**Background**
Builders of conveyors and mixers drive their machines with standard 3 kW, four-pole motors at 1,750 rpm and need about 140 rpm at the machine. They want a foot-mounted inline gear reducer, with input and output on one axis, that carries the motor itself. The maker builds industrial drives. It can cut gear teeth but cannot grind or hone them once they are hard. Planned volume is 4,000 a year.

**Goals**
- Output speed between 125 and 155 rpm, in either direction.
- Carry the full 3 kW continuously under steady load, with starting peaks of twice the running torque.
- Bearing life (L10) of 14,000 hours at full power, about seven years of single-shift work.
- Gear teeth can be inspected, and shaft seals changed, without taking the gears out.
- Factory cost of 300 euros or less, without motor.

**Constraints**
- Motor: IEC 100 frame, B5 flange, unmodified. Flange 250 mm, spigot 180 mm, four M12 bolts on a 215 mm circle, shaft 28 x 60 mm with an 8 mm key. It weighs about 300 N and hangs on the reducer.
- Output shaft end: 35 mm k6, 70 mm long, 10 x 8 mm key, M12 thread in the end, to suit couplings and chain wheels in use. Existing chain drives pull sideways with up to 3 kN at the middle of this end, in any direction.
- Existing base frames: shaft height 150 mm; four M12 bolts, 180 mm across and 125 mm along, the rear pair 37 mm before the output shaft's shoulder.
- Length without motor: 400 mm or less.
- Mass without oil: 30 kg or less. It is hoisted from one point, with or without its motor.
- Indoor use in dusty halls, with no oil drips.

## Design

## What 3 kW at 1,750 rpm asks of the train

The motor gives 3,000 W / 183 rad/s = 16.4 N m. A ratio near 12.4 brings 1,750 rpm down to 141 rpm. At an assumed efficiency of 0.95 the output carries 16.4 x 12.44 x 0.95 = 194 N m, and 388 N m at a starting peak. The chain adds 3 kN, 35 mm outside the output shaft's shoulder. This side pull loads the outer of the two output bearings more than the teeth do.

## Folding the gears under one axis

One gear pair cannot bring the output back to the input's line. Two planetary stages could, but with three planets each they need ten gears, and the cost target favours four. So I use two ordinary pairs with equal centre distances. The first steps down to a pinion shaft, the second steps back up to the main axis.

The pinion shaft lies straight below. Beside the main axis it would push the case 147 mm out to one side, past the motor flange's 125 mm radius. Below, it runs in the oil.

The 150 mm shaft height limits the centre distance. At 75 mm the first wheel, of 58.7 mm radius, reaches 133.7 mm down and clears the case floor by 5 mm. The teeth are 23 to 74 in module 1.5 and 15 to 58 in module 2, a ratio of 12.44. Helix angles of 14.1 and 13.3 degrees bring both pairs to exactly 75 mm.

## Hard teeth that nobody can grind

Case-hardened gears distort in the quench and then need grinding, which this maker cannot do. Gears that are only tempered stand about 800 N/mm² on the flank, against 1,250 for nitrided ones. To carry the same torque they would grow by (1,250/800)^(2/3) = 1.35. The first wheel would then reach 180 mm below the axis, under the base frame's top.

All four gears are therefore 31CrMoV9, hobbed after tempering and then nitrided, which needs no quench.

The second pair carries 194 N m / 59.6 mm = 3.3 kN. Over 40 mm of face the nominal flank stress is 190 x 2.42 x 0.82 x √(3,255 / (40 x 30.8) x 1.26) = 690 N/mm². Half the face would give 975, too little room for uneven contact. The first pair needs only 20 mm. Each pinion is 2 mm wider than its wheel.

## Taking the motor shaft inside

A coupling would need a second shaft stub, about as long as the motor's own 60 mm. That takes the length over the motor bolts from 357 to about 417 mm, over the limit. So the motor shaft slides into a keyed hollow shaft of 42CrMo4, which runs in two 6008 bearings in the motor adapter's hub.

The first pinion has an 18 mm shank, pressed into the hollow shaft with 0.018 to 0.040 mm of grip. Cut in one piece with the shaft, its teeth would stand 4 mm from a 40 mm bearing seat and the hob could not run out. The joint should slip at 75 N m or more by estimate, against a 33 N m peak.

## Side pull, thrust and bearing life

Deep-groove ball bearings carry everything and need no preload setting. The output shaft runs in a 6207 that floats and a 6208 that is held endwise. The chain puts 3 kN x 169.5 / 105.5 = 4.8 kN on the 6208, and the mesh up to 1.5 kN more. With a rating of 32.5 kN, life is (32.5 / 6.35)³ million turns, or nearly 16,000 h at 141 rpm. The rear 6008 takes 1.5 kN; at 17.8 kN it lasts about 15,700 h. Ordinary ratings of 29.1 and 16.8 kN would miss 14,000 h in both places, so these two are bought to a stated rating.

Both gears on the pinion shaft have the same hand, so their thrusts of 0.77 and 0.23 kN oppose each other. The rest goes through shoulders and circlips to the case, in either direction of rotation.

## One iron case, two light castings

The housing is sand cast iron with 8 mm walls. An inner wall carries two bearings and the rear wall the other two, and all four seats are bored together. A case split along the shafts would put a joint through every bore. Instead a 128 x 58 mm opening in the top admits the output wheel, 122 mm across with a 48 mm hub. Its cover later serves for inspecting that wheel's teeth.

The motor adapter is die-cast aluminium with walls of 3 to 6 mm and ribs, about 1.4 kg. In sand-cast iron with 8 mm walls it would weigh about 7 kg and take the reducer past 30 kg. At 4,000 a year the die also forms ribs, bosses and most hole cores, which saves machining. The cover is die cast too.

The wheels are forged with dished webs, then turned, broached and hobbed. Shafts are turned from tempered bar and ground on their seats. The seal tracks are induction-hardened. The lifting bracket is cut from 10 mm steel plate.

## Oil in, dust out

Oil stands 27 mm below the main axis, at the middle of the lowest ball in the input bearings. The output wheel dips 34 mm. Holes in the adapter's hub let oil in between its bearings. Lip seals close both shafts, an O-ring the adapter, a gasket the cover and a cap the pinion shaft's bore. Warm air leaves through a filtered breather.

Bearings, seals, keys, circlips, shims, plugs and screws are bought.

## Putting it together

1. The pinion shaft, with both bearings, spacer and key, slides in from the rear. Its 47 mm front bearing passes through the 52 mm rear bore.
2. The output wheel, warmed to 150 °C, is held in the top opening while the output shaft is pushed through it from the rear.
3. From the motor side follow the output spacer and inner bearing, then the warmed first wheel, each stack closed with a shim and circlip.
4. Pinion, hollow shaft and bearings go into the adapter, which is pushed into the housing while the pinion is turned into mesh.
5. Gasket, cover, plugs, lifting bracket and oil follow.

## Check against the brief

- **Speed:** met, 141 rpm, between 125 and 155, both ways.
- **3 kW and double peaks:** missed by estimate under the full side pull. Keys see at most about 100 N/mm² running and 200 at the peak. The second pair's flanks are the weak spot. Small lead errors may raise 690 to about 1,100 N/mm², and the full side pull, which tilts the mesh, to an estimated 1,300 at the tooth ends, where 1,250 is allowed. The flanks are not crowned and have no reserve for shocks. The pinion must be hobbed with crowned flanks, the crown worked out from tilt and lead errors; this raises the stress at mid-face. A loaded run must prove them. Running also turns about 3,000 x 0.05 = 150 W into heat; the oil's temperature has still to be worked out.
- **Bearing life:** met by calculation, 15,700 h at the shortest-lived bearing against 14,000 h.
- **Inspection:** met with a borescope. With the lifting bracket off, ten screws free the cover, which shows the output wheel's teeth but hardly the pinion under it. With the oil out, that pinion is seen from below through the drain hole. The inner wall hides the first pair, but the filler hole opens above it, 36 mm beside the axis. Both holes are 11.8 mm wide. The filler hole's middle lies 95 mm behind the motor face, and the adapter's hub ends at 90 mm. A 6 mm borescope let down there passes the hub with 95 - 3 - 90 = 2 mm to spare and the first pinion, of 19 mm radius, with 36 - 3 - 19 = 14 mm.
- **Seals:** met. Both are outermost in their bores.
- **Motor, shaft end and base frame:** met. The adapter has a 180 mm recess and M12 threads on 215 mm, the hollow shaft a 28 mm bore, 60 mm deep, with an 8 mm keyway. The shaft end is 35 k6 x 70 mm with a 10 x 8 mm key and an M12 thread. The feet stand 150 mm below the axis, their holes 180 x 125 mm apart, the rear pair 265 - 228 = 37 mm before the shoulder.
- **Motor's weight:** met. Taken 140 mm before its flange, it pulls the top adapter screw with about 300 N x 167 / 230 = 218 N, where a tightened M8 clamps with over 10 kN.
- **Length:** met, 375 mm of the 400 allowed, from the lifting bracket's front to the shaft's end.
- **Mass:** met, 27 kg with its oil, where 30 kg is allowed without.
- **Hoisting:** to be tested. Reducer and motor weigh about 58 kg. An eye bolt on the roof would stand between the centres of mass with and without a motor, and with one the unit would hang about 45 degrees askew. So a steel bracket offers a hook hole above each centre of mass. The reducer's lies about 134 mm behind the motor face. With a motor whose own is taken at 140 mm before its flange, the common one lies at (27 x 134 - 31 x 140) / 58 = -12 mm, just over the motor. Each 10 mm by which a motor differs tilts the unit by less than 2 degrees. The leverage is too much for a single M8 thread, so two M12 bolts, 30 mm apart, hold the bracket to a lug on the case. They see 570 N x 107 / 30 = 2.0 kN each, where friction holds about 5 kN at 80 N m of tightening. The bracket's 32 mm leg bends at 36 N/mm². The motor's terminal box must face sideways, clear of the hook. A trial lift must prove bracket and balance with the motor in use.
- **Dust and drips:** to be tested. The output seal is DIN 3760 form A, without a dust lip; form AS, which has one, must replace it.
- **Cost:** not costed; this must be done for 4,000 a year, against 300 euros, before release. Four hobbed gears, ball bearings, unground flanks and near-size castings serve it.

Nothing in the train holds a load at rest, so a load that can run back needs a motor with a brake.

The model that follows does not yet have the crowned pinion or the seal with a dust lip, which holds up its release.

design.py (build123d, millimetres) builds the pieces and their assembly, and ends with product, the parts list, where each made piece names the folder of its shop programs. Its other words: bodies: what moves as one, the first standing still; joins: how the copies of a body hold; joints: a tree, each at 0 in the pose drawn; flexible: thin and springy; couples: gears, screws, belts and cables; order: each copy with the way it comes from, and how far; show: about six seconds of the product at work; stands: false if it is held, hung or bolted down; mounted: what a wall, door or bench holds; yearly: how many are made in a year; spec: the ratings, loads, sizes and flows of such a product; lead: screwed in along its way; fills: oil, gas, sand, potting or vacuum in a vessel, not drawn; tolerances: datums, sizes and fits that matter, by piece. Part 1 of 2:

FILE: design.py
"""Two-stage inline helical gear reducer, 12.4 : 1, foot mounted, for an IEC 100 B5 motor of 3 kW at 1750 rpm.

Round pieces and castings are built along their own z; a name that ends in _Z is a distance behind the motor face.
"""
from functools import cache
from math import acos, atan, cos, degrees, hypot, pi, radians, sin, tan
from typing import NamedTuple

from build123d import *


AXIS_HEIGHT = 150
CENTRES = 75  # of both stages; the pinion shaft lies straight below the main axis
FIT = 0.012  # interference of inner rings on k5 seats and of keys in P9 pockets
SEAT_PLAY, END_PLAY = 0.01, 0.1  # outer rings slide in their bores, H6 in iron and J7 in aluminium; shims set the end play
BACKLASH = 0.07  # off each tooth
BREAK = 0.5  # chamfer on turned edges
LIP_LEAD, SEAT_LEAD, TOOTH_LEAD = (1.6, 3.5), (0.6, 2), (1, 1)  # depth and length of the lead-ins for seal lips, tight seats and tooth ends
CENTRE_DEPTH = 3  # of the shafts' 60 degree centre holes


class Gear(NamedTuple):
    teeth: int
    module: float
    shift: float
    helix: float  # right-handed if positive
    width: float

    @property
    def pitch_r(self):
        return self.module * self.teeth / 2 / cos(radians(self.helix))

    @property
    def tip_r(self):
        return self.pitch_r + self.module * (1 + self.shift)

    @property
    def lead(self):
        return 2 * pi * self.pitch_r / tan(radians(self.helix))


def stage(pinion, wheel, module, shift, hand, width):
    helix = hand * degrees(acos(module * (pinion + wheel) / (2 * CENTRES)))
    return Gear(pinion, module, shift, helix, width + 2), Gear(wheel, module, -shift, -helix, width)


# Gears; the two on the pinion shaft have one hand, so that their thrusts oppose
PINION_1, WHEEL_1 = stage(23, 74, 1.5, 0, 1, 20)
PINION_2, WHEEL_2 = stage(15, 58, 2, 0.3, -1, 40)
MESH_1_Z, MESH_2_Z = 103, 170

# Standard parts
BEARINGS = {6008: (40, 68, 15), 6204: (20, 47, 14), 6304: (20, 52, 15), 6207: (35, 72, 17), 6208: (40, 80, 18)}  # ISO 15: bore, outside, width
BALL_PLAY = 0.012  # a side, class C3
RATINGS = {6008: ", C 17.8 kN", 6208: ", C 32.5 kN"}  # the least dynamic load ratings that these two are bought to
SEATS = {number: outside + SEAT_PLAY for number, (_, outside, _) in BEARINGS.items()}
CLIPS = {20: (19, 1.3, 1.2, 2.6), 35: (33, 1.6, 1.5, 3.9), 40: (37.5, 1.85, 1.75, 4.4),  # DIN 471 and 472: groove, its width, thickness, depth
         52: (55, 2.15, 2, 4.7), 68: (71, 2.65, 2.5, 6.1), 80: (83.5, 2.65, 2.5, 7)}
LAY_KEY, WHEEL_KEY, END_KEY = (6, 6, 28, 3.5), (12, 8, 45, 5), (10, 8, 60, 5)  # DIN 6885 A: width, height, length, depth in the shaft
INPUT_SEAL, OUTPUT_SEAL, CAP = (40, 72, 7), (40, 80, 10), (52, 7)  # DIN 3760
SEAL_GRIP, BORE_LEAD, SHIM, O_RING_CORD = 0.3, 1, 0.5, 2.5
TRACK_D = 39.9  # seal tracks, 40 h11: the bearings pass over them without touching
PORT_D, PORT_PITCH = 13.16, 1.337  # Rp 1/4
PITCH = {6: 1, 8: 1.25, 12: 1.75, PORT_D: PORT_PITCH}

# Bearing places
INPUT_BEARING_Z = (25, 72)
LAY_BEARING_Z = (125, 211)
OUTPUT_BEARING_Z = (122, 227)
OIL_Y = -27  # the oil covers half or more of the lowest ball of each bearing on the main axis

# Motor adapter: IEC 100 B5 input; the recess is 180 F8
FLANGE_D, RECESS_D, RECESS_DEPTH, BOLT_CIRCLE, BOLT_D = 250, 180.07, 4.5, 215, 12
RIM_WALL, RIM_Z, RING_WALL, DISH_WALL, RIB = 5.5, 15.5, 2.8, 4, 2.5
LEDGE_R, STEP_R, TROUGH_Z, FLOOR_Z = 104, 72.5, 23, 36
HUB_R, HUB_LIP_R, HUB_Z, RIB_Z = 40, 38.5, 10, 12.5
SCREW_CIRCLE, SCREW_D, SCREW_CLEAR, SCREW_BOSS_D, COUNTERBORE_D, SCREW_SEAT_Z = 230, 8, 9, 21, 15, 10
BOLT_BOSS_D, BOLT_PROUD = 20, 14
HOLE_R, HOLE_D, HOLE_BOSS_D, BULGE_D = 86, 7, 11, 24
PAD_D, PAD_DRAFT, RIB_PAD_R, RING_PAD_R, HUB_PAD_R = 6.5, 0.6, 70, 95.5, 39
RING_PAD_ANGLES, HUB_PAD_ANGLES = (22.5, 67.5, 157.5, 202.5, 247.5, 292.5, 337.5), (22.5, 90, 157.5, 202.5, 270, 337.5)
VENT_ANGLE, VENT_Z, VENT_D, VENT_THREAD = 112.5, 11.5, 13, 8
VENT_END_R, VENT_BOSS_R, VENT_BOSS_D, VENT_FACE_R = 57, 109, 16, 125.5
VENT_PLUG_LENGTH, VENT_THREAD_DEPTH, VENT_WELL_R, VENT_SLOT = 10, 12, (59.5, 73), 8  # a cored passage leads to a well that opens to the gear room
JOINT_Z, SPIGOT_Z, SPIGOT_D, SPIGOT_PLAY = TROUGH_Z + DISH_WALL, FLOOR_Z + DISH_WALL, 155, 0.06  # H8/h7
O_RING_Z, O_RING_GROOVE = 33.5, (151, 3.15)
O_RING_SPAN = (O_RING_Z - O_RING_GROOVE[1] / 2, O_RING_Z + O_RING_GROOVE[1] / 2)
HUB_SHOULDER_Z = INPUT_BEARING_Z[1] + BEARINGS[6008][2]
HUB_END_Z, HUB_SHOULDER_D = HUB_SHOULDER_Z + 3, 62
OIL_HOLE_D, OIL_HOLE_Z = 12, (INPUT_BEARING_Z[0] + HUB_SHOULDER_Z) / 2  # between the bearings: the lower hole lies in the sump, the upper one catches splash
DIE_DRAFT, DIE_STOCK = 1.5, 0.5

# Housing, parted at x = 0
WALL, FRONT_Z, NOSE_Z = 8, 218, 260
BODY_X, BACK_Y, BELLY_Y, BELLY_R, TOP_Y, COVER_PAD_X = 73, 51.5, -147, 45, 52, 82.5
FOOT_X, FOOT_TOP_Y, FOOT_SEAT_Y, FEET_Z, GUSSETS_Z = 108, -131, -135, [(82, 138), (200, 246)], (130, 208)
FOOT_HOLES, FOOT_HOLE_D, FOOT_SEAT_D = [(x, z) for x in (-90, 90) for z in (103, 228)], 14, 26
NECK_R, FLANGE_R, FLANGE_BACK_Z, EAR_R, SCREW_DEPTH, LEAD_IN = 87, 95, SPIGOT_Z + 3, 8, 19, 2
INNER_WALL_Z, INNER_BOSS_Z = 126, (121, 140)
NOSE_R, LAY_NOSE_R, OUTPUT_SHOULDER_D, LAY_SHOULDER_D = 48, 34, 73, 41
PORTS = [(y, MESH_2_Z) for y in (-131, OIL_Y + (PORT_D - PORT_PITCH) / 2)]  # drain and level
PORT_X, PORT_BOSS_D, PORT_THREAD_DEPTH, PORT_DEPTH = 78, 24, 18, 42
LUG_Z, LUG_X, LUG_TOP_Y, LUG_LENGTH = 95, 30, 116, 24  # holds the lifting bracket, on one side of the parting
FILLER_X, FILLER_Y, FILLER_PAD, FILLER_DEPTH = 36, 57, (102, 32, 8), 25  # upright, beside the lifting bracket
OPENING = (128, 58, 8)  # takes the output wheel: across, along, corner
SAND_DRAFT, SAND_STOCK, SAND_FILLET = 1.2, 2.5, 3

# Cover and rating plate
COVER, COVER_FLANGE, COVER_WALL, GASKET, GASKET_SQUEEZE = (164, 96, 9), 4, 3, 1, 0.15
HOOD, HOOD_HEIGHT, HOOD_TAPER = (107, 68, 8), 32.5, 8
END_SCREWS, SIDE_SCREWS = [(x, s) for x in (-73, 73) for s in (-35, 0, 35)], [(x, s) for x in (-25, 25) for s in (-42, 42)]
COVER_SCREWS, COVER_SCREW_D, COVER_CLEAR, COVER_SCREW_DEPTH = END_SCREWS + SIDE_SCREWS, 6, 6.6, 13
PLATE, PLATE_THICK = (94, 54, 3), 0.76  # stiff enough to be tumbled

# Lifting bracket; a hook hole above each centre of mass, with and without a motor
BRACKET_THICK, BRACKET_LEG, BRACKET_FOOT_Y, BRACKET_ARM = 10, 32, 60, 56
HOOK_Y, HOOK_Z, HOOK_D = 160, (-12, 134), 30
BRACKET_BOLTS, BRACKET_CLEAR = [(73, LUG_Z), (103, LUG_Z)], 13.5

# Input shaft; bore 28 F7 and DIN 6885 keyway for the IEC 100 shaft, 28 x 60
INPUT_Z, MOTOR_BORE, MOTOR_DEPTH, MOTOR_KEYWAY, KEYWAY_ANGLE = 6.5, 28.03, 60, (8, 17.3), -20

# Its steps, the keyway's chip room and the plug-in pinion
RELIEF_D, RELIEF_WIDTH, SHANK_D, SHANK_LENGTH, SHANK_GRIP = 36, 4, 18, 24, 0.04
SWELLING_FIT = 0.005  # the shank, pressed in cold, swells the seat over it by 0.007 to 0.017
INPUT_TRACK = (INPUT_Z, INPUT_BEARING_Z[0] - 1)
PINION_1_Z = MESH_1_Z - PINION_1.width / 2
INPUT_STEPS = [(40 + FIT, INPUT_BEARING_Z[0] + BEARINGS[6008][2], *LIP_LEAD), (46, INPUT_BEARING_Z[1]), (40 + SWELLING_FIT, HUB_SHOULDER_Z + 1), (30, PINION_1_Z)]  # diameter, up to, lead-in
PINION_1_STEPS = [(SHANK_D + SHANK_GRIP, 0, *SEAT_LEAD), (2 * PINION_1.tip_r, PINION_1.width, *TOOTH_LEAD)]


class Blank(NamedTuple):
    bore: float
    hub_d: float
    hub_length: float
    teeth_from: float
    rim_d: float
    web: float
    keyway: tuple  # width, and from the axis to its floor


# Forged wheels; their keys carry the torque, and warmed to 150 C they slide on by hand
WHEEL_1_SEAT, WHEEL_2_GRIP = 19.99, 0.015  # M7/h6, which the 6204 passes over, and H7/n6
BLANK_1, BLANK_2 = Blank(WHEEL_1_SEAT, 38, 30, 4, 98, 10, (6, 12.8)), Blank(40, 62, 48, 4, 100, 16, (12, 23.3))
FORGE_DRAFT, FORGE_STOCK = 7, 1.5
WHEEL_1_Z = MESH_1_Z - WHEEL_1.width / 2 - BLANK_1.teeth_from
WHEEL_2_Z = MESH_2_Z - WHEEL_2.width / 2 - BLANK_2.teeth_from
LAY_SPACER = (20.1, 28, LAY_BEARING_Z[0] - WHEEL_1_Z - BLANK_1.hub_length)  # bore, outside, length
OUTPUT_SPACER_Z = OUTPUT_BEARING_Z[0] + BEARINGS[6207][2]
OUTPUT_SPACER = (35.1, 46, WHEEL_2_Z - OUTPUT_SPACER_Z)

# Pinion shaft; its collars lie under the roots, so that the hob runs out
LAY_Z, LAY_KEY_Z = WHEEL_1_Z - 4, WHEEL_1_Z + BLANK_1.hub_length / 2
PINION_2_Z = MESH_2_Z - PINION_2.width / 2
LAY_END_Z = LAY_BEARING_Z[1] + BEARINGS[6304][2]
LAY_SEAT = (LAY_Z, LAY_BEARING_Z[0] - 1)
LAY_STEPS = [(20 + FIT, LAY_BEARING_Z[0] + BEARINGS[6204][2]), (26.5, PINION_2_Z), (2 * PINION_2.tip_r, PINION_2_Z + PINION_2.width), (26.5, LAY_BEARING_Z[1]), (20 + FIT, LAY_END_Z)]

# Output shaft: end 35 k6 x 70 with a DIN 6885 key and an M12 thread
OUTPUT_Z, END_Z, END_D, END_LENGTH, END_THREAD, END_THREAD_DEPTH = 116.5, NOSE_Z + 5, 35, 70, 12, 28
END_CENTRE_DEPTH = 14  # a 60 degree seat round the thread's mouth
WHEEL_KEY_Z, END_KEY_Z = WHEEL_2_Z + BLANK_2.hub_length / 2, END_Z + END_LENGTH / 2
OUTPUT_CLIP_Z = OUTPUT_BEARING_Z[1] + BEARINGS[6208][2]
OUTPUT_TRACK = (OUTPUT_CLIP_Z + 1, END_Z)
OUTPUT_STEPS = [(35 + FIT, WHEEL_2_Z + 0.5), (BLANK_2.bore + WHEEL_2_GRIP, WHEEL_2_Z + BLANK_2.hub_length, *SEAT_LEAD), (48, OUTPUT_BEARING_Z[1]), (40 + FIT, END_Z, *LIP_LEAD), (END_D + FIT, END_Z + END_LENGTH)]

# Circlips: size, the face that bears, and the way that the clip lies from it
INPUT_CLIP, LAY_CLIP, LAY_BORE_CLIP = (68, INPUT_BEARING_Z[0] - END_PLAY - SHIM, -1), (20, WHEEL_1_Z - SHIM, -1), (52, LAY_END_Z + END_PLAY + SHIM, 1)
INNER_CLIP, OUTER_CLIP, NOSE_CLIP = (35, OUTPUT_BEARING_Z[0] - SHIM, -1), (40, OUTPUT_CLIP_Z, 1), (80, OUTPUT_CLIP_Z, 1)


def lean(depth, angle=DIE_DRAFT):
    return abs(depth) * tan(radians(angle))


def revolved(points):
    """A solid about z from (r, z) or (r, z, corner radius)."""
    with BuildPart() as part:
        with BuildSketch(Plane.XZ) as section:
            Polygon(*[point[:2] for point in points], align=None)
            for r, z, radius in (point for point in points if len(point) == 3):
                fillet(section.vertices().sort_by_distance((r, z, 0))[0], radius)
        revolve(axis=Axis.Z)
    return part.part


def tube(bore, d, z0, z1):
    return revolved([(bore / 2, z0), (d / 2, z0), (d / 2, z1), (bore / 2, z1)])


def boss(d, tip, root, angle=DIE_DRAFT):
    """A drafted boss or core pin, d across at its tip."""
    return revolved([(0, tip), (d / 2, tip), (d / 2 + lean(root - tip, angle), root), (0, root)])


def rib(r0, r1, tip, root):
    """A drafted rib along x."""
    with BuildPart() as part:
        with BuildSketch(Plane.YZ.offset(r0)):
            half = RIB / 2 + lean(root - tip)
            Polygon((-RIB / 2, tip), (RIB / 2, tip), (half, root), (-half, root), align=None)
        extrude(amount=r1 - r0)
    return part.part


def tapped(d, depth):
    """A blind thread from z = 0 down, drilled three pitches deeper."""
    core, floor = (d - PITCH[d]) / 2, -depth - 3 * PITCH[d]
    return revolved([(0, 0), (d / 2, 0), (d / 2, -depth), (core, -depth), (core, floor), (0, floor - core / tan(radians(59)))])


def groove_span(clip):
    size, face, way = clip
    return sorted((face, face + way * CLIPS[size][1]))


def groove(clip):
    size, groove_d = clip[0], CLIPS[clip[0]][0]
    return tube(groove_d, size + 1, *groove_span(clip)) if groove_d < size else tube(0, groove_d, *groove_span(clip))


def shaft_outline(start, steps):
    """(r, z) along a stepped shaft, with a chamfer or the step's lead-in at each outer corner."""
    points, rows = [], [(0, start), *steps, (0, None)]
    for low, high in zip(rows, rows[1:]):
        before, after, z = low[0] / 2, high[0] / 2, low[1]
        depth, length = max(low, high)[2:] or (BREAK, BREAK)
        points += [(before, z), (after - depth, z), (after, z + length)] if after > before else [(before, z - length), (before - depth, z), (after, z)]
    return points


def centre_hole(end, way, depth=CENTRE_DEPTH):
    return revolved([(0, end), (lean(depth, 30), end), (0, end + way * depth)])


def mouth(d, face, length):
    """A bore's 30 degree lead-in; length is negative towards -z."""
    return revolved([(0, face), (d / 2 + lean(length, 30), face), (d / 2, face + length), (0, face + length)])


def make_key(key, d, z, under=0):
    """A round-ended key on x, or its pocket."""
    width, height, length, depth = key
    with BuildPart() as part:
        with BuildSketch(Plane.YZ.offset(d / 2 - depth)):
            with Locations((0, z)):
                SlotOverall(length, width - under, rotation=90)
        extrude(amount=height)
    return part.part


def tooth_gaps(gear):
    """The section of what the hob takes; one gap lies on x."""
    pressure = atan(tan(radians(20)) / cos(radians(gear.helix)))
    base, root, outside = gear.pitch_r * cos(pressure), gear.tip_r - 2.25 * gear.module, gear.tip_r + 0.2
    involute = lambda angle: tan(angle) - angle
    half = lambda r: (pi / 2 - 2 * gear.shift * tan(radians(20)) + BACKLASH / gear.module) / gear.teeth - involute(pressure) + involute(acos(min(1, base / r)))
    radii = [root + (outside - root) * k / 5 for k in range(6)]
    left, right = ([(r * cos(half(r)), side * r * sin(half(r))) for r in radii] for side in (1, -1))
    with BuildSketch() as section:
        with BuildLine():
            Spline(right)
            ThreePointArc(right[-1], (outside, 0), left[-1])
            Spline(left)
            ThreePointArc(left[0], (root, 0), right[0])
        make_face()
    return [place * section.face() for place in PolarLocations(0, gear.teeth)]


def helical(section, gear, middle, past=0):
    """The section wound along the gear's face, unturned at its middle."""
    length = gear.width + 2 * past
    twist = 360 * length / gear.lead
    return Pos(Z=middle - length / 2) * Rot(Z=-twist / 2) * Solid.extrude_linear_with_rotation(section, (0, 0, 0), (0, 0, length), twist)


def vent_ridge(d, r0, r1, root):
    """The vent's tube along x, with flanks that run down to root."""
    with BuildPart() as part:
        with BuildSketch(Plane.YZ.offset(r0)):
            with BuildLine():
                y, z = d / 2 * cos(radians(DIE_DRAFT)), VENT_Z - d / 2 * sin(radians(DIE_DRAFT))
                ThreePointArc((-y, z), (0, VENT_Z - d / 2), (y, z))
                Polyline((y, z), (y + lean(root - z), root), (-y - lean(root - z), root), (-y, z))
            make_face()
        extrude(amount=r1 - r0)
    return part.part


def rim_boss(circle, d):
    """Widest at the parting behind the rim; inside the trough it widens down to the floor."""
    outer = revolved([(0, -DIE_STOCK), (d / 2, -DIE_STOCK), (d / 2 + lean(RIM_Z + DIE_STOCK), RIM_Z), (d / 2, JOINT_Z + DIE_STOCK), (0, JOINT_Z + DIE_STOCK)])
    return Pos(circle / 2, 0) * outer + (Pos(circle / 2, 0) * boss(d, -DIE_STOCK, TROUGH_Z + 1) & tube(0, 2 * LEDGE_R + 3, RIM_Z, JOINT_Z))


def front_pins():
    face, back = -DIE_STOCK, JOINT_Z + DIE_STOCK
    screw = boss(COUNTERBORE_D - 1, SCREW_SEAT_Z - DIE_STOCK, face) + boss(SCREW_CLEAR - 2, back, face)
    return [*[place * boss(HOLE_D - 1, TROUGH_Z, face, 2.5) for place in PolarLocations(HOLE_R, 4)],
            *[place * screw for place in PolarLocations(SCREW_CIRCLE / 2, 4)],
            *[place * boss(BOLT_D - 3.5, back, face) for place in PolarLocations(BOLT_CIRCLE / 2, 4, 45)]]


def back_slot(r0, r1, tip, root):
    with BuildPart() as part:
        with BuildSketch(Plane.XY.offset(root)):
            with Locations(((r0 + r1) / 2, 0)):
                SlotOverall(r1 - r0, VENT_SLOT)
        extrude(amount=tip - root, taper=1)
    return Rot(Z=VENT_ANGLE) * part.part


def back_pins():
    """The vent's well, and a blind slot that lightens the metal under its tube."""
    return [back_slot(*VENT_WELL_R, VENT_Z - 3, SPIGOT_Z), back_slot(SPIGOT_D / 2 + 1.2, LEDGE_R + 1, VENT_Z + 5, JOINT_Z + DIE_STOCK)]


def vent_pin():
    return VENT_PLANE * boss(5, VENT_WELL_R[1] - VENT_SLOT / 2 - VENT_FACE_R, 0, 0.65)


@cache
def adapter_casting():
    face, back, ledge = -DIE_STOCK, JOINT_Z + DIE_STOCK, RIM_Z - DISH_WALL
    rim, ring_in, ring_out = FLANGE_D / 2, RECESS_D / 2 - DIE_STOCK, RECESS_D / 2 + RING_WALL
    spigot, bore, root = SPIGOT_D / 2 + DIE_STOCK, SEATS[6008] / 2 - DIE_STOCK, TROUGH_Z + 1
    hub_front, hub_end = HUB_Z - DIE_STOCK, HUB_END_Z
    with BuildPart() as part:
        add(revolved([
            (rim - RIM_WALL, face), (rim - lean(RIM_Z), face), (rim, RIM_Z), (LEDGE_R + DISH_WALL, RIM_Z, 1.5), (LEDGE_R + DISH_WALL - 0.5, back),
            (spigot + lean(SPIGOT_Z - back), back), (spigot, SPIGOT_Z), (HUB_R - 1, SPIGOT_Z, 1), (HUB_R - 1.6, hub_end),
            (HUB_SHOULDER_D / 2 - DIE_STOCK, hub_end), (HUB_SHOULDER_D / 2 - DIE_STOCK + 0.1, HUB_SHOULDER_Z - DIE_STOCK), (bore - 0.7, HUB_SHOULDER_Z - DIE_STOCK), (bore, hub_front + 7),
            (bore + 2, hub_front + 7), (bore + 2.2, hub_front), (HUB_LIP_R, hub_front), (HUB_LIP_R + 0.1, RIB_Z), (HUB_R, RIB_Z), (HUB_R + lean(FLOOR_Z - RIB_Z, PAD_DRAFT), FLOOR_Z, 1),
            (STEP_R - 0.5, FLOOR_Z, 3), (STEP_R, TROUGH_Z, 3), (ring_in - lean(TROUGH_Z, 1), TROUGH_Z, 1), (ring_in, face),
            (ring_out, face), (ring_out + lean(TROUGH_Z, 1), TROUGH_Z, 1), (LEDGE_R - 0.5, TROUGH_Z, 1), (LEDGE_R, ledge, 2), (rim - RIM_WALL - 0.5, ledge, 2)]))
        add([*[Rot(Z=angle) * Pos(RING_PAD_R, 0) * boss(PAD_D, face, root, PAD_DRAFT) for angle in RING_PAD_ANGLES],
             *[Rot(Z=angle) * Pos(HUB_PAD_R, 0) * boss(PAD_D, RIB_Z, FLOOR_Z + 1, PAD_DRAFT) for angle in HUB_PAD_ANGLES]])
        with PolarLocations(0, 4):  # rim bosses, tied to the ring, which bulges round four spare holes
            add(Pos(HOLE_R, 0) * boss(BULGE_D, face, root) - tube(0, RECESS_D + 1, face, root) + rib(HOLE_R + BULGE_D / 2 - 1, LEDGE_R + 3, face, root) + rim_boss(SCREW_CIRCLE, SCREW_BOSS_D))
        with PolarLocations(0, 4, 45):
            add(rib(ring_in + 1, rim - 2, face, ledge + 1) + rib(ring_in + 1, LEDGE_R, face, root) + rim_boss(BOLT_CIRCLE, BOLT_BOSS_D))
        with PolarLocations(HOLE_R, 4):
            add(boss(BULGE_D - 2 * RING_WALL - 1, TROUGH_Z, face - 1), mode=Mode.SUBTRACT)
            add(boss(HOLE_BOSS_D, RIB_Z, root))
        with PolarLocations(0, 8):
            add(rib(HUB_R - 1, ring_in + 1, RIB_Z, root) + rib(HUB_R - 1, STEP_R + 1, RIB_Z, FLOOR_Z + 1) + Pos(RIB_PAD_R, 0) * boss(PAD_D, RIB_Z, FLOOR_Z + 1, PAD_DRAFT))
        with Locations(Rot(Z=VENT_ANGLE)):
            add(vent_ridge(VENT_D, VENT_END_R - 3, STEP_R + 2, FLOOR_Z + 1) - boss(2 * VENT_END_R - 1, FLOOR_Z + 1, 0) + vent_ridge(VENT_D, STEP_R, LEDGE_R + 2, root) + vent_ridge(VENT_D, LEDGE_R, VENT_BOSS_R + 1, RIM_Z)
                + vent_ridge(VENT_BOSS_D, VENT_BOSS_R, VENT_FACE_R, RIM_Z) + Plane.YZ * Pos(0, VENT_Z) * tube(0, VENT_BOSS_D - 1, VENT_BOSS_R, VENT_FACE_R))
        add([*front_pins(), *back_pins(), vent_pin()], mode=Mode.SUBTRACT)
    return part.part


VENT_PLANE = Plane(Rot(Z=VENT_ANGLE) * Plane.YZ.location * Pos(0, VENT_Z, VENT_FACE_R))
SPIGOT_OUTLINE = [(SPIGOT_D / 2 - SPIGOT_PLAY / 2 - 1, SPIGOT_Z), (SPIGOT_D / 2 - SPIGOT_PLAY / 2, SPIGOT_Z - 1), (SPIGOT_D / 2 - SPIGOT_PLAY / 2, JOINT_Z)]
HUB_OUTLINE = [(INPUT_SEAL[1] / 2 + lean(BORE_LEAD, 30), HUB_Z), (INPUT_SEAL[1] / 2, HUB_Z + BORE_LEAD), (INPUT_SEAL[1] / 2, HUB_Z + INPUT_SEAL[2]), (SEATS[6008] / 2, HUB_Z + INPUT_SEAL[2]), (SEATS[6008] / 2, HUB_SHOULDER_Z),
               (HUB_SHOULDER_D / 2, HUB_SHOULDER_Z), (HUB_SHOULDER_D / 2, HUB_END_Z)]


def make_adapter():
    with BuildPart() as part:
        add(adapter_casting())
        add(revolved([(0, -1), (FLANGE_D, -1), (FLANGE_D, 0), (RECESS_D / 2, 0), (RECESS_D / 2, RECESS_DEPTH), (HUB_R, RECESS_DEPTH), (HUB_R, HUB_Z), *HUB_OUTLINE, (0, HUB_END_Z)])
            + groove(INPUT_CLIP), mode=Mode.SUBTRACT)
        add(revolved([*SPIGOT_OUTLINE, (FLANGE_D, JOINT_Z), (FLANGE_D, SPIGOT_Z)]) + tube(O_RING_GROOVE[0], FLANGE_D, *O_RING_SPAN), mode=Mode.SUBTRACT)
        add([*[place * tube(0, BOLT_D, 0, JOINT_Z) for place in PolarLocations(BOLT_CIRCLE / 2, 4, 45)],
             *[place * (tube(0, SCREW_CLEAR, 0, JOINT_Z) + tube(0, COUNTERBORE_D, 0, SCREW_SEAT_Z)) for place in PolarLocations(SCREW_CIRCLE / 2, 4)],
             VENT_PLANE * tapped(VENT_THREAD, VENT_THREAD_DEPTH)], mode=Mode.SUBTRACT)
        with Locations(Plane.ZX), Locations((OIL_HOLE_Z, 0)):
            Cylinder(OIL_HOLE_D / 2, 2 * HUB_R, mode=Mode.SUBTRACT)
    return part.part


def across(z0, z1, y0, y1, half):
    """A block that is drafted both ways from the housing's parting."""
    with BuildPart() as part:
        with BuildSketch(Plane.YZ):
            with Locations(((y0 + y1) / 2, (z0 + z1) / 2)):
                Rectangle(y1 - y0, z1 - z0)
        extrude(amount=half, taper=SAND_DRAFT)
        mirror(about=Plane.YZ)
    return part.part


def rounded(block, radius):
    return block.fillet(radius, [edge for edge in block.edges().filter_by(Axis.Y) if abs(edge.center().X) > 1])


def shell(inset, z0, z1):
    """The round-bellied box, outside or inside."""
    with BuildPart() as part:
        add(across(z0, z1, BELLY_Y + inset, BACK_Y - inset, BODY_X - inset))
        sides = lambda: [edge for edge in part.edges().filter_by(Axis.Z) if abs(edge.center().X) > BODY_X - inset - 1]
        fillet([edge for edge in sides() if edge.center().Y < 0], BELLY_R - inset)
        fillet(ShapeList(sides()).group_by(Axis.Y)[-1], 14 - inset)
        ends = [edge for edge in part.edges() if edge.bounding_box().size.Z < WALL and abs(edge.center().X) > 1]
        fillet(ends, 8 - inset / 2)
    return part.part


def between_faces(sketch, z0, z1):
    """A prism along z whose ends are drafted from the parting."""
    return extrude(Pos(Z=z0) * sketch, amount=z1 - z0, dir=(0, 0, 1), mode=Mode.PRIVATE) & across(z0, z1, -2 * AXIS_HEIGHT, AXIS_HEIGHT, FLANGE_D / 2)


@cache
def housing_outside():
    with BuildSketch() as flange:
        slant = acos((FLANGE_R - EAR_R) / (SCREW_CIRCLE / 2))
        Circle(FLANGE_R)
        with PolarLocations(0, 4):
            Polygon((0, 0), (FLANGE_R * cos(slant), -FLANGE_R * sin(slant)), (FLANGE_R / cos(slant), 0), (FLANGE_R * cos(slant), FLANGE_R * sin(slant)), align=None)
        fillet(flange.vertices().filter_by(lambda v: hypot(v.X, v.Y) > SCREW_CIRCLE / 2), EAR_R)
    with BuildSketch() as nose:
        Circle(NOSE_R)
        with Locations((0, -CENTRES)):
            Circle(LAY_NOSE_R)
        fillet(nose.vertices().filter_by(lambda v: -CENTRES < v.Y < -NOSE_R / 2), 8)
    with BuildSketch() as gusset:
        Polygon((-FOOT_X + 4, FOOT_SEAT_Y - 2), (FOOT_X - 4, FOOT_SEAT_Y - 2), (BODY_X - 4, -50), (4 - BODY_X, -50), align=None)
    pad = rounded(across(MESH_2_Z - COVER[1] / 2 - 2, MESH_2_Z + COVER[1] / 2 + 2, TOP_Y - 21, TOP_Y + SAND_STOCK + 2, COVER_PAD_X), COVER[2])
    feet = [rounded(across(*span, -AXIS_HEIGHT - 2 * SAND_STOCK, FOOT_TOP_Y, FOOT_X), WALL) for span in FEET_Z]
    filler_pad = rounded(across(LUG_Z - FILLER_PAD[1] / 2, LUG_Z + FILLER_PAD[1] / 2, BACK_Y - WALL, FILLER_Y, FILLER_PAD[0] / 2), FILLER_PAD[2])
    lug = across(LUG_Z - LUG_LENGTH / 2, LUG_Z + LUG_LENGTH / 2, BACK_Y - WALL / 2, LUG_TOP_Y, LUG_X) - Solid.make_box(2 * LUG_X, AXIS_HEIGHT, AXIS_HEIGHT, Plane((SAND_STOCK - BRACKET_THICK / 2, 0, 0)))
    with BuildPart() as part:
        add(shell(0, SPIGOT_Z - WALL, FRONT_Z))
        for feature in (*feet, between_faces(nose.sketch, FRONT_Z - WALL, NOSE_Z + SAND_STOCK + 1), filler_pad):
            add(feature)
            fillet(part.edges(Select.NEW), SAND_FILLET)
        add([pad, lug, *[between_faces(gusset.sketch, z - 6, z + 6) for z in GUSSETS_Z], between_faces(flange.sketch, JOINT_Z - 2 * SAND_STOCK, FLANGE_BACK_Z),
             revolved([(0, SPIGOT_Z - 4), (NECK_R, SPIGOT_Z - 4), (NECK_R, SPIGOT_Z + 10, 8), (NOSE_R, SPIGOT_Z + 40), (0, SPIGOT_Z + 40)])])
        with Locations(SIDE_PLANE), Locations(PORTS):
            add(boss(PORT_BOSS_D, 0, -PORT_DEPTH, 2))
    return part.part


@cache
def housing_room():
    """The gear room and the cored openings."""
    cored = lambda d, z0, z1: tube(0, d - 2 * SAND_STOCK, z0, z1)
    outer = NOSE_Z + 2 * SAND_STOCK
    opening = across(MESH_2_Z - OPENING[1] / 2, MESH_2_Z + OPENING[1] / 2, TOP_Y - 25, TOP_Y + 25, OPENING[0] / 2)
    with BuildPart() as part:
        add([shell(WALL, SPIGOT_Z, INNER_WALL_Z), shell(WALL, INNER_WALL_Z + WALL - 1, FRONT_Z - WALL)])
        with BuildSketch(Plane.XY.offset(INNER_WALL_Z - WALL)):  # oil passes below the inner wall, air above
            with Locations((0, BELLY_Y + WALL + 12)):
                RectangleRounded(50, 23, 8)
            with Locations((-51, 26), (51, 26)):
                Circle(9)
        extrude(amount=3 * WALL)
        add([Pos(0, y) * tube(0, BEARINGS[number][1] + 2 * WALL + 2, *INNER_BOSS_Z) for y, number in ((0, 6207), (-CENTRES, 6204))], mode=Mode.SUBTRACT)
        add(revolved([(0, SPIGOT_Z), (NECK_R - WALL, SPIGOT_Z), (NECK_R - WALL, SPIGOT_Z + 6, 4), (NOSE_R - WALL, SPIGOT_Z + 36), (0, SPIGOT_Z + 36)]))
        with Locations((0, -SCREW_CIRCLE / 2)):  # keeps the lowest screw out of the oil
            add(boss(18, SPIGOT_Z + 16, SPIGOT_Z - 1, 10), mode=Mode.SUBTRACT)
        with Locations(TOP_PLANE), Locations(SIDE_SCREWS):  # keeps the cover's screws out of the oil
            add(boss(13, -COVER_SCREW_DEPTH - 9, 0), mode=Mode.SUBTRACT)
        add([cored(SPIGOT_D, JOINT_Z - WALL, SPIGOT_Z + 3), cored(SEATS[6207], INNER_BOSS_Z[0], outer), cored(SEATS[6208], OUTPUT_BEARING_Z[1] + SAND_STOCK, outer)])
        with Locations((0, -CENTRES)):
            add([cored(LAY_SHOULDER_D, *INNER_BOSS_Z), cored(SEATS[6304], MESH_2_Z, outer)])
        add(rounded(opening, OPENING[2]))
    return part.part


TOP_PLANE = Plane((0, TOP_Y, MESH_2_Z), x_dir=(1, 0, 0), z_dir=(0, 1, 0))
SIDE_PLANE = Plane.YZ.offset(PORT_X)
FILLER_PLANE = Plane((FILLER_X, FILLER_Y, LUG_Z), x_dir=(0, 0, 1), z_dir=(0, 1, 0))
BRACKET_PLANE = Plane.YZ.offset(BRACKET_THICK / 2)


def make_housing():
    with BuildPart() as part:
        add(housing_outside())
        add(housing_room(), mode=Mode.SUBTRACT)
        with Locations((0, -AXIS_HEIGHT, JOINT_Z)):  # sole, motor side and nose
            Box(2 * FLANGE_D, 2 * FLANGE_D, NOSE_Z - JOINT_Z, align=(Align.CENTER, Align.MIN, Align.MIN), mode=Mode.INTERSECT)
        with Locations(TOP_PLANE):
            Box(FLANGE_D, COVER[1] + 2 * WALL, WALL, align=(Align.CENTER, Align.CENTER, Align.MIN), mode=Mode.SUBTRACT)
        add([tube(0, SPIGOT_D, JOINT_Z, SPIGOT_Z + 2) + mouth(SPIGOT_D, JOINT_Z, LEAD_IN),
             tube(0, SEATS[6207], *INNER_BOSS_Z), tube(0, OUTPUT_SHOULDER_D, MESH_2_Z + OPENING[1] / 2, NOSE_Z),
             tube(0, SEATS[6208], OUTPUT_BEARING_Z[1], NOSE_Z) + mouth(SEATS[6208], NOSE_Z, -BORE_LEAD), groove(NOSE_CLIP)], mode=Mode.SUBTRACT)
        with Locations((0, -CENTRES)):
            add([tube(0, LAY_SHOULDER_D, *INNER_BOSS_Z), tube(0, SEATS[6204], LAY_BEARING_Z[0], MESH_2_Z),
                 tube(0, SEATS[6304], MESH_2_Z, NOSE_Z) + mouth(SEATS[6304], NOSE_Z, -BORE_LEAD), groove(LAY_BORE_CLIP)], mode=Mode.SUBTRACT)
        with Locations(SIDE_PLANE), Locations(PORTS):
            add([tapped(PORT_D, PORT_THREAD_DEPTH), tube(0, PORT_D - PORT_PITCH, -PORT_DEPTH, 0)], mode=Mode.SUBTRACT)
        add([FILLER_PLANE * tapped(PORT_D, PORT_THREAD_DEPTH),
             Solid.make_box(WALL, AXIS_HEIGHT, FILLER_PAD[1], Plane((-BRACKET_THICK / 2, FILLER_Y + 1, LUG_Z - FILLER_PAD[1] / 2)))], mode=Mode.SUBTRACT)  # the lug's face
        with Locations(BRACKET_PLANE), Locations(BRACKET_BOLTS):
            add(tube(0, BOLT_D, -LUG_X - BRACKET_THICK, 0), mode=Mode.SUBTRACT)
        with Locations(Plane.YX.offset(-JOINT_Z)), PolarLocations(SCREW_CIRCLE / 2, 4):
            add(tapped(SCREW_D, SCREW_DEPTH), mode=Mode.SUBTRACT)
        with Locations(TOP_PLANE), Locations(COVER_SCREWS):
            add(tapped(COVER_SCREW_D, COVER_SCREW_DEPTH), mode=Mode.SUBTRACT)
        with Locations([Plane((x, FOOT_SEAT_Y, z), z_dir=(0, 1, 0)) for x, z in FOOT_HOLES]):
            add([tube(0, FOOT_HOLE_D, -AXIS_HEIGHT - FOOT_SEAT_Y, 0), tube(0, FOOT_SEAT_D, 0, WALL)], mode=Mode.SUBTRACT)
    return part.part


@cache
def cover_casting():
    with BuildPart() as part:
        with BuildSketch(Plane.XY.offset(-DIE_STOCK)):
            RectangleRounded(*COVER)
        extrude(amount=COVER_FLANGE + DIE_STOCK, taper=2)
        with BuildSketch(Plane.XY.offset(COVER_FLANGE)):
            RectangleRounded(*HOOD)
        extrude(amount=HOOD_HEIGHT - COVER_FLANGE, taper=HOOD_TAPER)
        fillet(part.faces().filter_by(Plane.XY).sort_by(Axis.Z)[1].inner_wires()[0].edges() + part.edges().group_by(Axis.Z)[-1], 2)
        with BuildSketch(Plane.XY.offset(-DIE_STOCK)):
            RectangleRounded(*[size - 2 * COVER_WALL + 1.5 for size in HOOD[:2]], HOOD[2] - 1)
        extrude(amount=HOOD_HEIGHT - COVER_WALL + DIE_STOCK, taper=HOOD_TAPER, mode=Mode.SUBTRACT)
        fillet(part.faces().filter_by(Plane.XY).sort_by(Axis.Z)[-2].edges(), 1.5)
    return part.part


def make_cover():
    with BuildPart() as part:
        add(cover_casting())
        split(bisect_by=Plane.XY)
        with Locations(COVER_SCREWS):
            Hole(COVER_CLEAR / 2)
    return part.part


def make_gasket():
    with BuildPart() as part:
        with BuildSketch():
            RectangleRounded(*COVER)
            RectangleRounded(*OPENING, mode=Mode.SUBTRACT)
            with Locations(COVER_SCREWS):
                Circle(COVER_CLEAR / 2, mode=Mode.SUBTRACT)
        extrude(amount=GASKET)
    return part.part


def make_rating_plate():
    with BuildPart() as part:
        with BuildSketch():
            RectangleRounded(*PLATE)
        extrude(amount=PLATE_THICK)
    return part.part


def make_lifting_bracket():
    with BuildPart() as part:
        with BuildSketch(Plane.YZ.offset(-BRACKET_THICK / 2)):
            with Locations((HOOK_Y, (HOOK_Z[0] + HOOK_Z[1]) / 2)):
                SlotOverall(HOOK_Z[1] - HOOK_Z[0] + BRACKET_ARM, BRACKET_ARM, rotation=90)
            with Locations((BRACKET_FOOT_Y, LUG_Z)):
                Rectangle(HOOK_Y - BRACKET_FOOT_Y, BRACKET_LEG, align=(Align.MIN, Align.CENTER))
            with Locations([(HOOK_Y, z) for z in HOOK_Z]):
                Circle(HOOK_D / 2, mode=Mode.SUBTRACT)
            with Locations(BRACKET_BOLTS):
                Circle(BRACKET_CLEAR / 2, mode=Mode.SUBTRACT)
        extrude(amount=BRACKET_THICK)
    return part.part


def make_input_shaft():
    floor, (width, reach) = INPUT_Z + MOTOR_DEPTH, MOTOR_KEYWAY
    with BuildPart() as part:
        add(revolved(shaft_outline(INPUT_Z, INPUT_STEPS)))
        add(revolved([(0, INPUT_Z), (MOTOR_BORE / 2 + 1, INPUT_Z), (MOTOR_BORE / 2, INPUT_Z + 1), (MOTOR_BORE / 2, floor), (0, floor)]), mode=Mode.SUBTRACT)
        add([tube(TRACK_D, 2 * TRACK_D, *INPUT_TRACK), tube(0, RELIEF_D, floor - RELIEF_WIDTH, floor), mouth(SHANK_D, PINION_1_Z, -BORE_LEAD)], mode=Mode.SUBTRACT)
        Hole(SHANK_D / 2, PINION_1_Z)
        with Locations((0, 0, INPUT_Z)):
            Box(reach, width, MOTOR_DEPTH, align=(Align.MIN, Align.CENTER, Align.MIN), mode=Mode.SUBTRACT)
    return part.part


def make_input_pinion():
    with BuildPart() as part:
        add(revolved(shaft_outline(-SHANK_LENGTH, PINION_1_STEPS)))
        add([helical(gap, PINION_1, PINION_1.width / 2, past=1) for gap in tooth_gaps(PINION_1)], mode=Mode.SUBTRACT)
    return part.part


def wheel_dishes(gear, blank):
    """The two forged hollows between hub and rim."""
    middle, reach = blank.teeth_from + gear.width / 2, blank.hub_length
    slope = lean(reach, FORGE_DRAFT)
    for way in (-1, 1):
        floor = middle + way * blank.web / 2
        yield revolved([(blank.hub_d / 2, floor, 4), (blank.rim_d / 2, floor, 4), (blank.rim_d / 2 + slope, floor + way * reach), (blank.hub_d / 2 - slope, floor + way * reach)])


def wheel(gear, blank):
    r, end = blank.bore / 2, blank.hub_length
    bore = revolved([(0, 0), (r + BREAK, 0), (r, BREAK), (r, end - BREAK), (r + BREAK, end), (0, end)])
    keyway = Solid.make_box(blank.keyway[1], blank.keyway[0], end, Plane((0, -blank.keyway[0] / 2, 0)))
    teeth, middle = Face(Wire.make_circle(gear.tip_r)).cut(*tooth_gaps(gear)).face(), blank.teeth_from + gear.width / 2
    tip, half, lead = gear.tip_r, gear.width / 2, TOOTH_LEAD[0]
    chamfers = [revolved([(tip - lead - 1, middle + way * (half + 1)), (tip + 1, middle + way * (half + 1)), (tip + 1, middle + way * (half - lead - 1))]) for way in (-1, 1)]
    with BuildPart() as part:
        add([helical(teeth, gear, middle), tube(0, blank.hub_d + 8, 0, end)])
        add([*wheel_dishes(gear, blank), *chamfers, bore + keyway], mode=Mode.SUBTRACT)
    return part.part


def make_first_wheel():
    return wheel(WHEEL_1, BLANK_1)


def make_output_wheel():
    return wheel(WHEEL_2, BLANK_2)


def make_pinion_shaft():
    with BuildPart() as part:
        add(revolved(shaft_outline(LAY_Z, LAY_STEPS)))
        add(tube(WHEEL_1_SEAT, 2 * WHEEL_1_SEAT, *LAY_SEAT), mode=Mode.SUBTRACT)
        add([centre_hole(LAY_Z, 1), centre_hole(LAY_END_Z, -1), groove(LAY_CLIP), make_key(LAY_KEY, BLANK_1.bore, LAY_KEY_Z, FIT)], mode=Mode.SUBTRACT)
        add([helical(gap, PINION_2, MESH_2_Z, past=1) for gap in tooth_gaps(PINION_2)], mode=Mode.SUBTRACT)
    return part.part


def make_output_shaft():
    with BuildPart() as part:
        add(revolved(shaft_outline(OUTPUT_Z, OUTPUT_STEPS)))
        add([tube(TRACK_D, 2 * TRACK_D, *OUTPUT_TRACK), centre_hole(END_Z + END_LENGTH, -1, END_CENTRE_DEPTH)], mode=Mode.SUBTRACT)
        add([centre_hole(OUTPUT_Z, 1), groove(INNER_CLIP), groove(OUTER_CLIP), make_key(WHEEL_KEY, BLANK_2.bore, WHEEL_KEY_Z, FIT), make_key(END_KEY, END_D, END_KEY_Z, FIT)], mode=Mode.SUBTRACT)
        with Locations((0, 0, END_Z + END_LENGTH)):
            add(tapped(END_THREAD, END_THREAD_DEPTH), mode=Mode.SUBTRACT)
    return part.part


def make_pinion_spacer():
    return tube(*LAY_SPACER[:2], 0, LAY_SPACER[2])


def make_output_spacer():
    return tube(*OUTPUT_SPACER[:2], 0, OUTPUT_SPACER[2])


# Bought parts
def make_ring(number, outer):
    # the row of balls is one bead on the inner ring, which runs in the outer ring's groove
    bore, d, width = BEARINGS[number]
    rims, ball_r = 0.32 * (d - bore), 0.15 * (d - bore)
    with BuildPart() as part:
        add(tube(d - rims, d, 0, width) if outer else tube(bore, bore + rims, 0, width))
        with Locations((0, 0, width / 2)):
            Torus((bore + d) / 4, ball_r + outer * BALL_PLAY, mode=Mode.SUBTRACT if outer else Mode.ADD)
    return part.part


def make_circlip(clip):
    # narrows towards its gap; without the eyes for the pliers
    size, face, way = clip
    groove_d, _, thick, depth = CLIPS[size]
    r, shift = groove_d / 2, depth / 4
    outer, inner = ((-shift, r + 3 * shift), (0, r)) if groove_d < size else ((0, r), (shift, r - 3 * shift))
    with BuildPart() as part:
        with BuildSketch(Plane.XY.offset(face)):
            for (y, radius), mode in ((outer, Mode.ADD), (inner, Mode.SUBTRACT)):
                with Locations((0, y)):
                    Circle(radius, mode=mode)
            Rectangle(size / 8, size, align=(Align.CENTER, Align.MIN), mode=Mode.SUBTRACT)
        extrude(amount=way * thick)
    return part.part


def make_seal(bore, d, width):
    """Its back lies on z = 0; the lip faces the oil."""
    r, lip = (d + SEAL_GRIP) / 2, bore / 2
    return revolved([(lip + 0.5, 0.6), (lip + 3, 0.6), (lip + 3.5, 0), (r, 0), (r, width), (r - 2, width), (r - 2, 2.5), (lip + 3, 2.5), (lip + 3, width - 1), (lip + 1, width - 1), (lip - 0.3, width - 2.5), (lip + 0.5, width - 4)])


def make_cap():
    r, width = (CAP[0] + SEAL_GRIP) / 2, CAP[1]
    return revolved([(0, 0), (r, 0), (r, width), (r - 2, width), (r - 2, 2), (0, 2)])


def make_o_ring():
    # as stretched onto its groove, by 2 %
    return Torus((O_RING_GROOVE[0] + O_RING_CORD) / 2, O_RING_CORD / 2)


def make_socket_screw(d, length, head_d, head, key, crown=0.6):
    with BuildPart() as part:
        add(revolved([(0, head), (head_d / 2 - crown, head), (head_d / 2, head - crown), (head_d / 2, 0), (d / 2, 0), (d / 2, 0.6 - length), (d / 2 - 0.6, -length), (0, -length)]))
        with BuildSketch(Plane.XY.offset(head)):
            RegularPolygon(key / 2, 6, major_radius=False)
        extrude(amount=-0.55 * head, mode=Mode.SUBTRACT)
    return part.part


def make_oil_plug():
    # its taper thread is drawn straight
    with BuildPart() as part:
        add(tube(0, PORT_D, -10, 0))
        with BuildSketch():
            RegularPolygon(3.5, 6, major_radius=False)
        extrude(amount=-5, mode=Mode.SUBTRACT)
    return part.part


def make_hex_bolt(d, length, flats, head, bore=0):
    with BuildPart() as part:
        with BuildSketch():
            RegularPolygon(flats / 2, 6, major_radius=False)
        extrude(amount=head)
        add(revolved([(0, head), (flats / 2 - 0.1, head), (flats, head - flats / 3), (flats, -1), (0, -1)]), mode=Mode.INTERSECT)
        add(revolved([(0, 0), (d / 2, 0), (d / 2, 0.6 - length), (d / 2 - 0.6, -length), (0, -length)]))
        if bore:
            Hole(bore / 2)
    return part.part

MAIN = Location(Plane((0, 0, AXIS_HEIGHT), x_dir=(-1, 0, 0), z_dir=(0, 1, 0)))
LAY = MAIN * Pos(0, -CENTRES)
FLIP = Rot(X=180)
OUTPUT_TURN = 90  # the output keys point up, and a gap of the output wheel down
LAY_TURN = OUTPUT_TURN + 180 / PINION_2.teeth
INPUT_TURN = -90 + (180 - (LAY_TURN - 90) * WHEEL_1.teeth) / PINION_1.teeth

if __name__ == "__main__":
    lay, output = LAY * Rot(Z=LAY_TURN), MAIN * Rot(Z=OUTPUT_TURN)
    lid = MAIN * TOP_PLANE.location * Pos(Z=GASKET - GASKET_SQUEEZE)
    vent = MAIN * VENT_PLANE.location
    bolts = [MAIN * place * FLIP for place in PolarLocations(BOLT_CIRCLE / 2, 4, 45)]
    bracket_bolts = [MAIN * BRACKET_PLANE.location * Pos(spot) for spot in BRACKET_BOLTS]
    assembly = Compound(children=[
        MAIN * make_housing(),  # Housing-1
        MAIN * make_adapter(),  # Motor adapter-1
        lid * make_cover(),  # Cover-1
        MAIN * TOP_PLANE.location * make_gasket(),  # Cover gasket-1
        lid * Pos(Z=HOOD_HEIGHT) * make_rating_plate(),  # Rating plate-1
        MAIN * Rot(Z=KEYWAY_ANGLE) * make_input_shaft(),  # Input shaft-1
        MAIN * Pos(Z=PINION_1_Z) * Rot(Z=INPUT_TURN) * make_input_pinion(),  # Input pinion-1
        lay * make_pinion_shaft(),  # Pinion shaft-1
        lay * Pos(Z=WHEEL_1_Z) * make_first_wheel(),  # First wheel-1
        lay * Pos(Z=WHEEL_1_Z + BLANK_1.hub_length) * make_pinion_spacer(),  # Pinion spacer-1
        output * make_output_shaft(),  # Output shaft-1
        output * Pos(Z=WHEEL_2_Z) * make_output_wheel(),  # Output wheel-1
        output * Pos(Z=OUTPUT_SPACER_Z) * make_output_spacer(),  # Output spacer-1
        lay * make_key(LAY_KEY, BLANK_1.bore, LAY_KEY_Z),  # First wheel key-1
        output * make_key(WHEEL_KEY, BLANK_2.bore, WHEEL_KEY_Z),  # Output wheel key-1
        output * make_key(END_KEY, END_D, END_KEY_Z),  # Shaft end key-1
        *[MAIN * Pos(Z=z) * make_ring(6008, False) for z in INPUT_BEARING_Z],  # Inner ring 6008
        *[MAIN * Pos(Z=z) * make_ring(6008, True) for z in INPUT_BEARING_Z],  # Outer ring 6008
        LAY * Pos(Z=LAY_BEARING_Z[0]) * make_ring(6204, False),  # Inner ring 6204-1
        LAY * Pos(Z=LAY_BEARING_Z[0]) * make_ring(6204, True),  # Outer ring 6204-1
        LAY * Pos(Z=LAY_BEARING_Z[1]) * make_ring(6304, False),  # Inner ring 6304-1
        LAY * Pos(Z=LAY_BEARING_Z[1]) * make_ring(6304, True),  # Outer ring 6304-1
        MAIN * Pos(Z=OUTPUT_BEARING_Z[0]) * make_ring(6207, False),  # Inner ring 6207-1
        MAIN * Pos(Z=OUTPUT_BEARING_Z[0]) * make_ring(6207, True),  # Outer ring 6207-1
        MAIN * Pos(Z=OUTPUT_BEARING_Z[1]) * make_ring(6208, False),  # Inner ring 6208-1
        MAIN * Pos(Z=OUTPUT_BEARING_Z[1]) * make_ring(6208, True),  # Outer ring 6208-1
        MAIN * make_circlip(INPUT_CLIP),  # Circlip 68-1
        LAY * make_circlip(LAY_CLIP),  # Circlip 20-1
        LAY * make_circlip(LAY_BORE_CLIP),  # Circlip 52-1
        MAIN * make_circlip(INNER_CLIP),  # Circlip 35-1
        MAIN * make_circlip(OUTER_CLIP),  # Circlip 40-1
        MAIN * make_circlip(NOSE_CLIP),  # Circlip 80-1
        MAIN * Pos(Z=INPUT_CLIP[1]) * tube(55, 67.9, 0, SHIM),  # Input shim-1
        LAY * Pos(Z=LAY_END_Z + END_PLAY) * tube(42, 51.9, 0, SHIM),  # Pinion shim-1
        LAY * Pos(Z=LAY_CLIP[1]) * tube(20.1, 28, 0, SHIM),  # Wheel shim-1
        MAIN * Pos(Z=INNER_CLIP[1]) * tube(35.1, 45, 0, SHIM),  # Output shim-1
        MAIN * Pos(Z=HUB_Z) * make_seal(*INPUT_SEAL),  # Input seal-1
        MAIN * Pos(Z=NOSE_Z) * FLIP * make_seal(*OUTPUT_SEAL),  # Output seal-1
        LAY * Pos(Z=NOSE_Z) * FLIP * make_cap(),  # Closing cap-1
        MAIN * Pos(Z=O_RING_Z) * make_o_ring(),  # O-ring-1
        vent * tube(VENT_THREAD + 0.2, 20, 0, 1),  # Vent washer-1
        vent * Pos(Z=1) * make_hex_bolt(VENT_THREAD, VENT_PLUG_LENGTH, 10, 2.5, bore=2),  # Vent plug-1
        *[MAIN * SIDE_PLANE.location * Pos(port) * make_oil_plug() for port in PORTS],  # Oil plug
        MAIN * FILLER_PLANE.location * make_oil_plug(),  # Oil plug-3
        MAIN * make_lifting_bracket(),  # Lifting bracket-1
        *[place * tube(13, 24, 0, 2.5) for place in bracket_bolts],  # Bracket washer
        *[place * Pos(Z=2.5) * make_hex_bolt(BOLT_D, 35, 18, 7.5) for place in bracket_bolts],  # Bracket bolt
        *[MAIN * Pos(Z=SCREW_SEAT_Z) * place * FLIP * make_socket_screw(SCREW_D, 30, 13, 8, 6) for place in PolarLocations(SCREW_CIRCLE / 2, 4)],  # Adapter screw
        *[lid * Pos(x, y, COVER_FLANGE) * make_socket_screw(COVER_SCREW_D, 16, 10.5, 3.3, 4, crown=2.4) for x, y in COVER_SCREWS],  # Cover screw
        *[place * tube(13, 24, 0, 2.5) for place in bolts],  # Motor washer
        *[place * Pos(Z=BOLT_PROUD) * make_hex_bolt(BOLT_D, 35, 18, 7.5) for place in bolts],  # Motor bolt
    ])

GEAR_STEEL = "nitriding steel 31CrMoV9"
FRONT, BACK, LEFT, UP = [0, -1, 0], [0, 1, 0], [-1, 0, 0], [0, 0, 1]
radial = lambda angle: [-cos(radians(angle)), 0, sin(radians(angle))]
THROUGH_THE_NECK = [[0, -35, 0], [0, 0, 58.5], [0, -100, 0]]
rings = lambda number, k=1: [f"Inner ring {number}-{k}", f"Outer ring {number}-{k}"]
copies = lambda name, count: [f"{name}-{k + 1}" for k in range(count)]
put = lambda names, way, travel: {"put": [names] if isinstance(names, str) else names, "from": way, "travel": travel}
thread = lambda male, d, pitch, start, end: {"male": male, "d": d, "pitch": pitch, "from": list(start), "to": list(end)}
band = lambda d, z, size, y=0: {"at": [0, y, z], "d": d, "size": size}
journal = lambda number, z, fit=FIT: band(BEARINGS[number][0] + fit, z + BEARINGS[number][2] / 2, "h5")
housed = lambda number, z, size="JS6", y=0: band(SEATS[number], z + BEARINGS[number][2] / 2, size, y)

product = {
    "name": "Inline helical gear reducer 12.4 : 1",
    "yearly": 4000,
    "pieces": {
        "Housing": {"folder": "housing", "material": "cast iron", "finish": "light grey paint"},
        "Motor adapter": {"folder": "motor_adapter", "material": "aluminium A380", "finish": "aluminium"},
        "Cover": {"folder": "cover", "material": "aluminium A380", "finish": "aluminium"},
        "Cover gasket": {"folder": "cover_gasket", "material": "rubber NBR", "finish": "black rubber"},
        "Rating plate": {"folder": "rating_plate", "material": "aluminium 5052-H32", "finish": "white paint"},
        "Input shaft": {"folder": "input_shaft", "material": "alloy steel 42CrMo4", "finish": "steel"},
        "Input pinion": {"folder": "input_pinion", "material": GEAR_STEEL, "finish": "steel"},
        "Pinion shaft": {"folder": "pinion_shaft", "material": GEAR_STEEL, "finish": "steel"},
        "First wheel": {"folder": "first_wheel", "material": GEAR_STEEL, "finish": "steel"},
        "Output wheel": {"folder": "output_wheel", "material": GEAR_STEEL, "finish": "steel"},
        "Output shaft": {"folder": "output_shaft", "material": "alloy steel 42CrMo4", "finish": "steel"},
        "Pinion spacer": {"folder": "pinion_spacer", "material": "steel C45", "finish": "steel"},
        "Output spacer": {"folder": "output_spacer", "material": "steel C45", "finish": "steel"},
        "Lifting bracket": {"folder": "lifting_bracket", "material": "steel S355", "finish": "zinc steel"},
        **{name: {"bought": "parallel key DIN 6885 A {}x{}x{}".format(*key), "material": "steel C45", "finish": "steel"}
           for name, key in (("First wheel key", LAY_KEY), ("Output wheel key", WHEEL_KEY), ("Shaft end key", END_KEY))},
        **{f"{ring} ring {number}": {"bought": f"BEARING {number} C3" + RATINGS.get(number, ""), "material": "bearing steel 100Cr6", "finish": "steel"} for number in BEARINGS for ring in ("Inner", "Outer")},
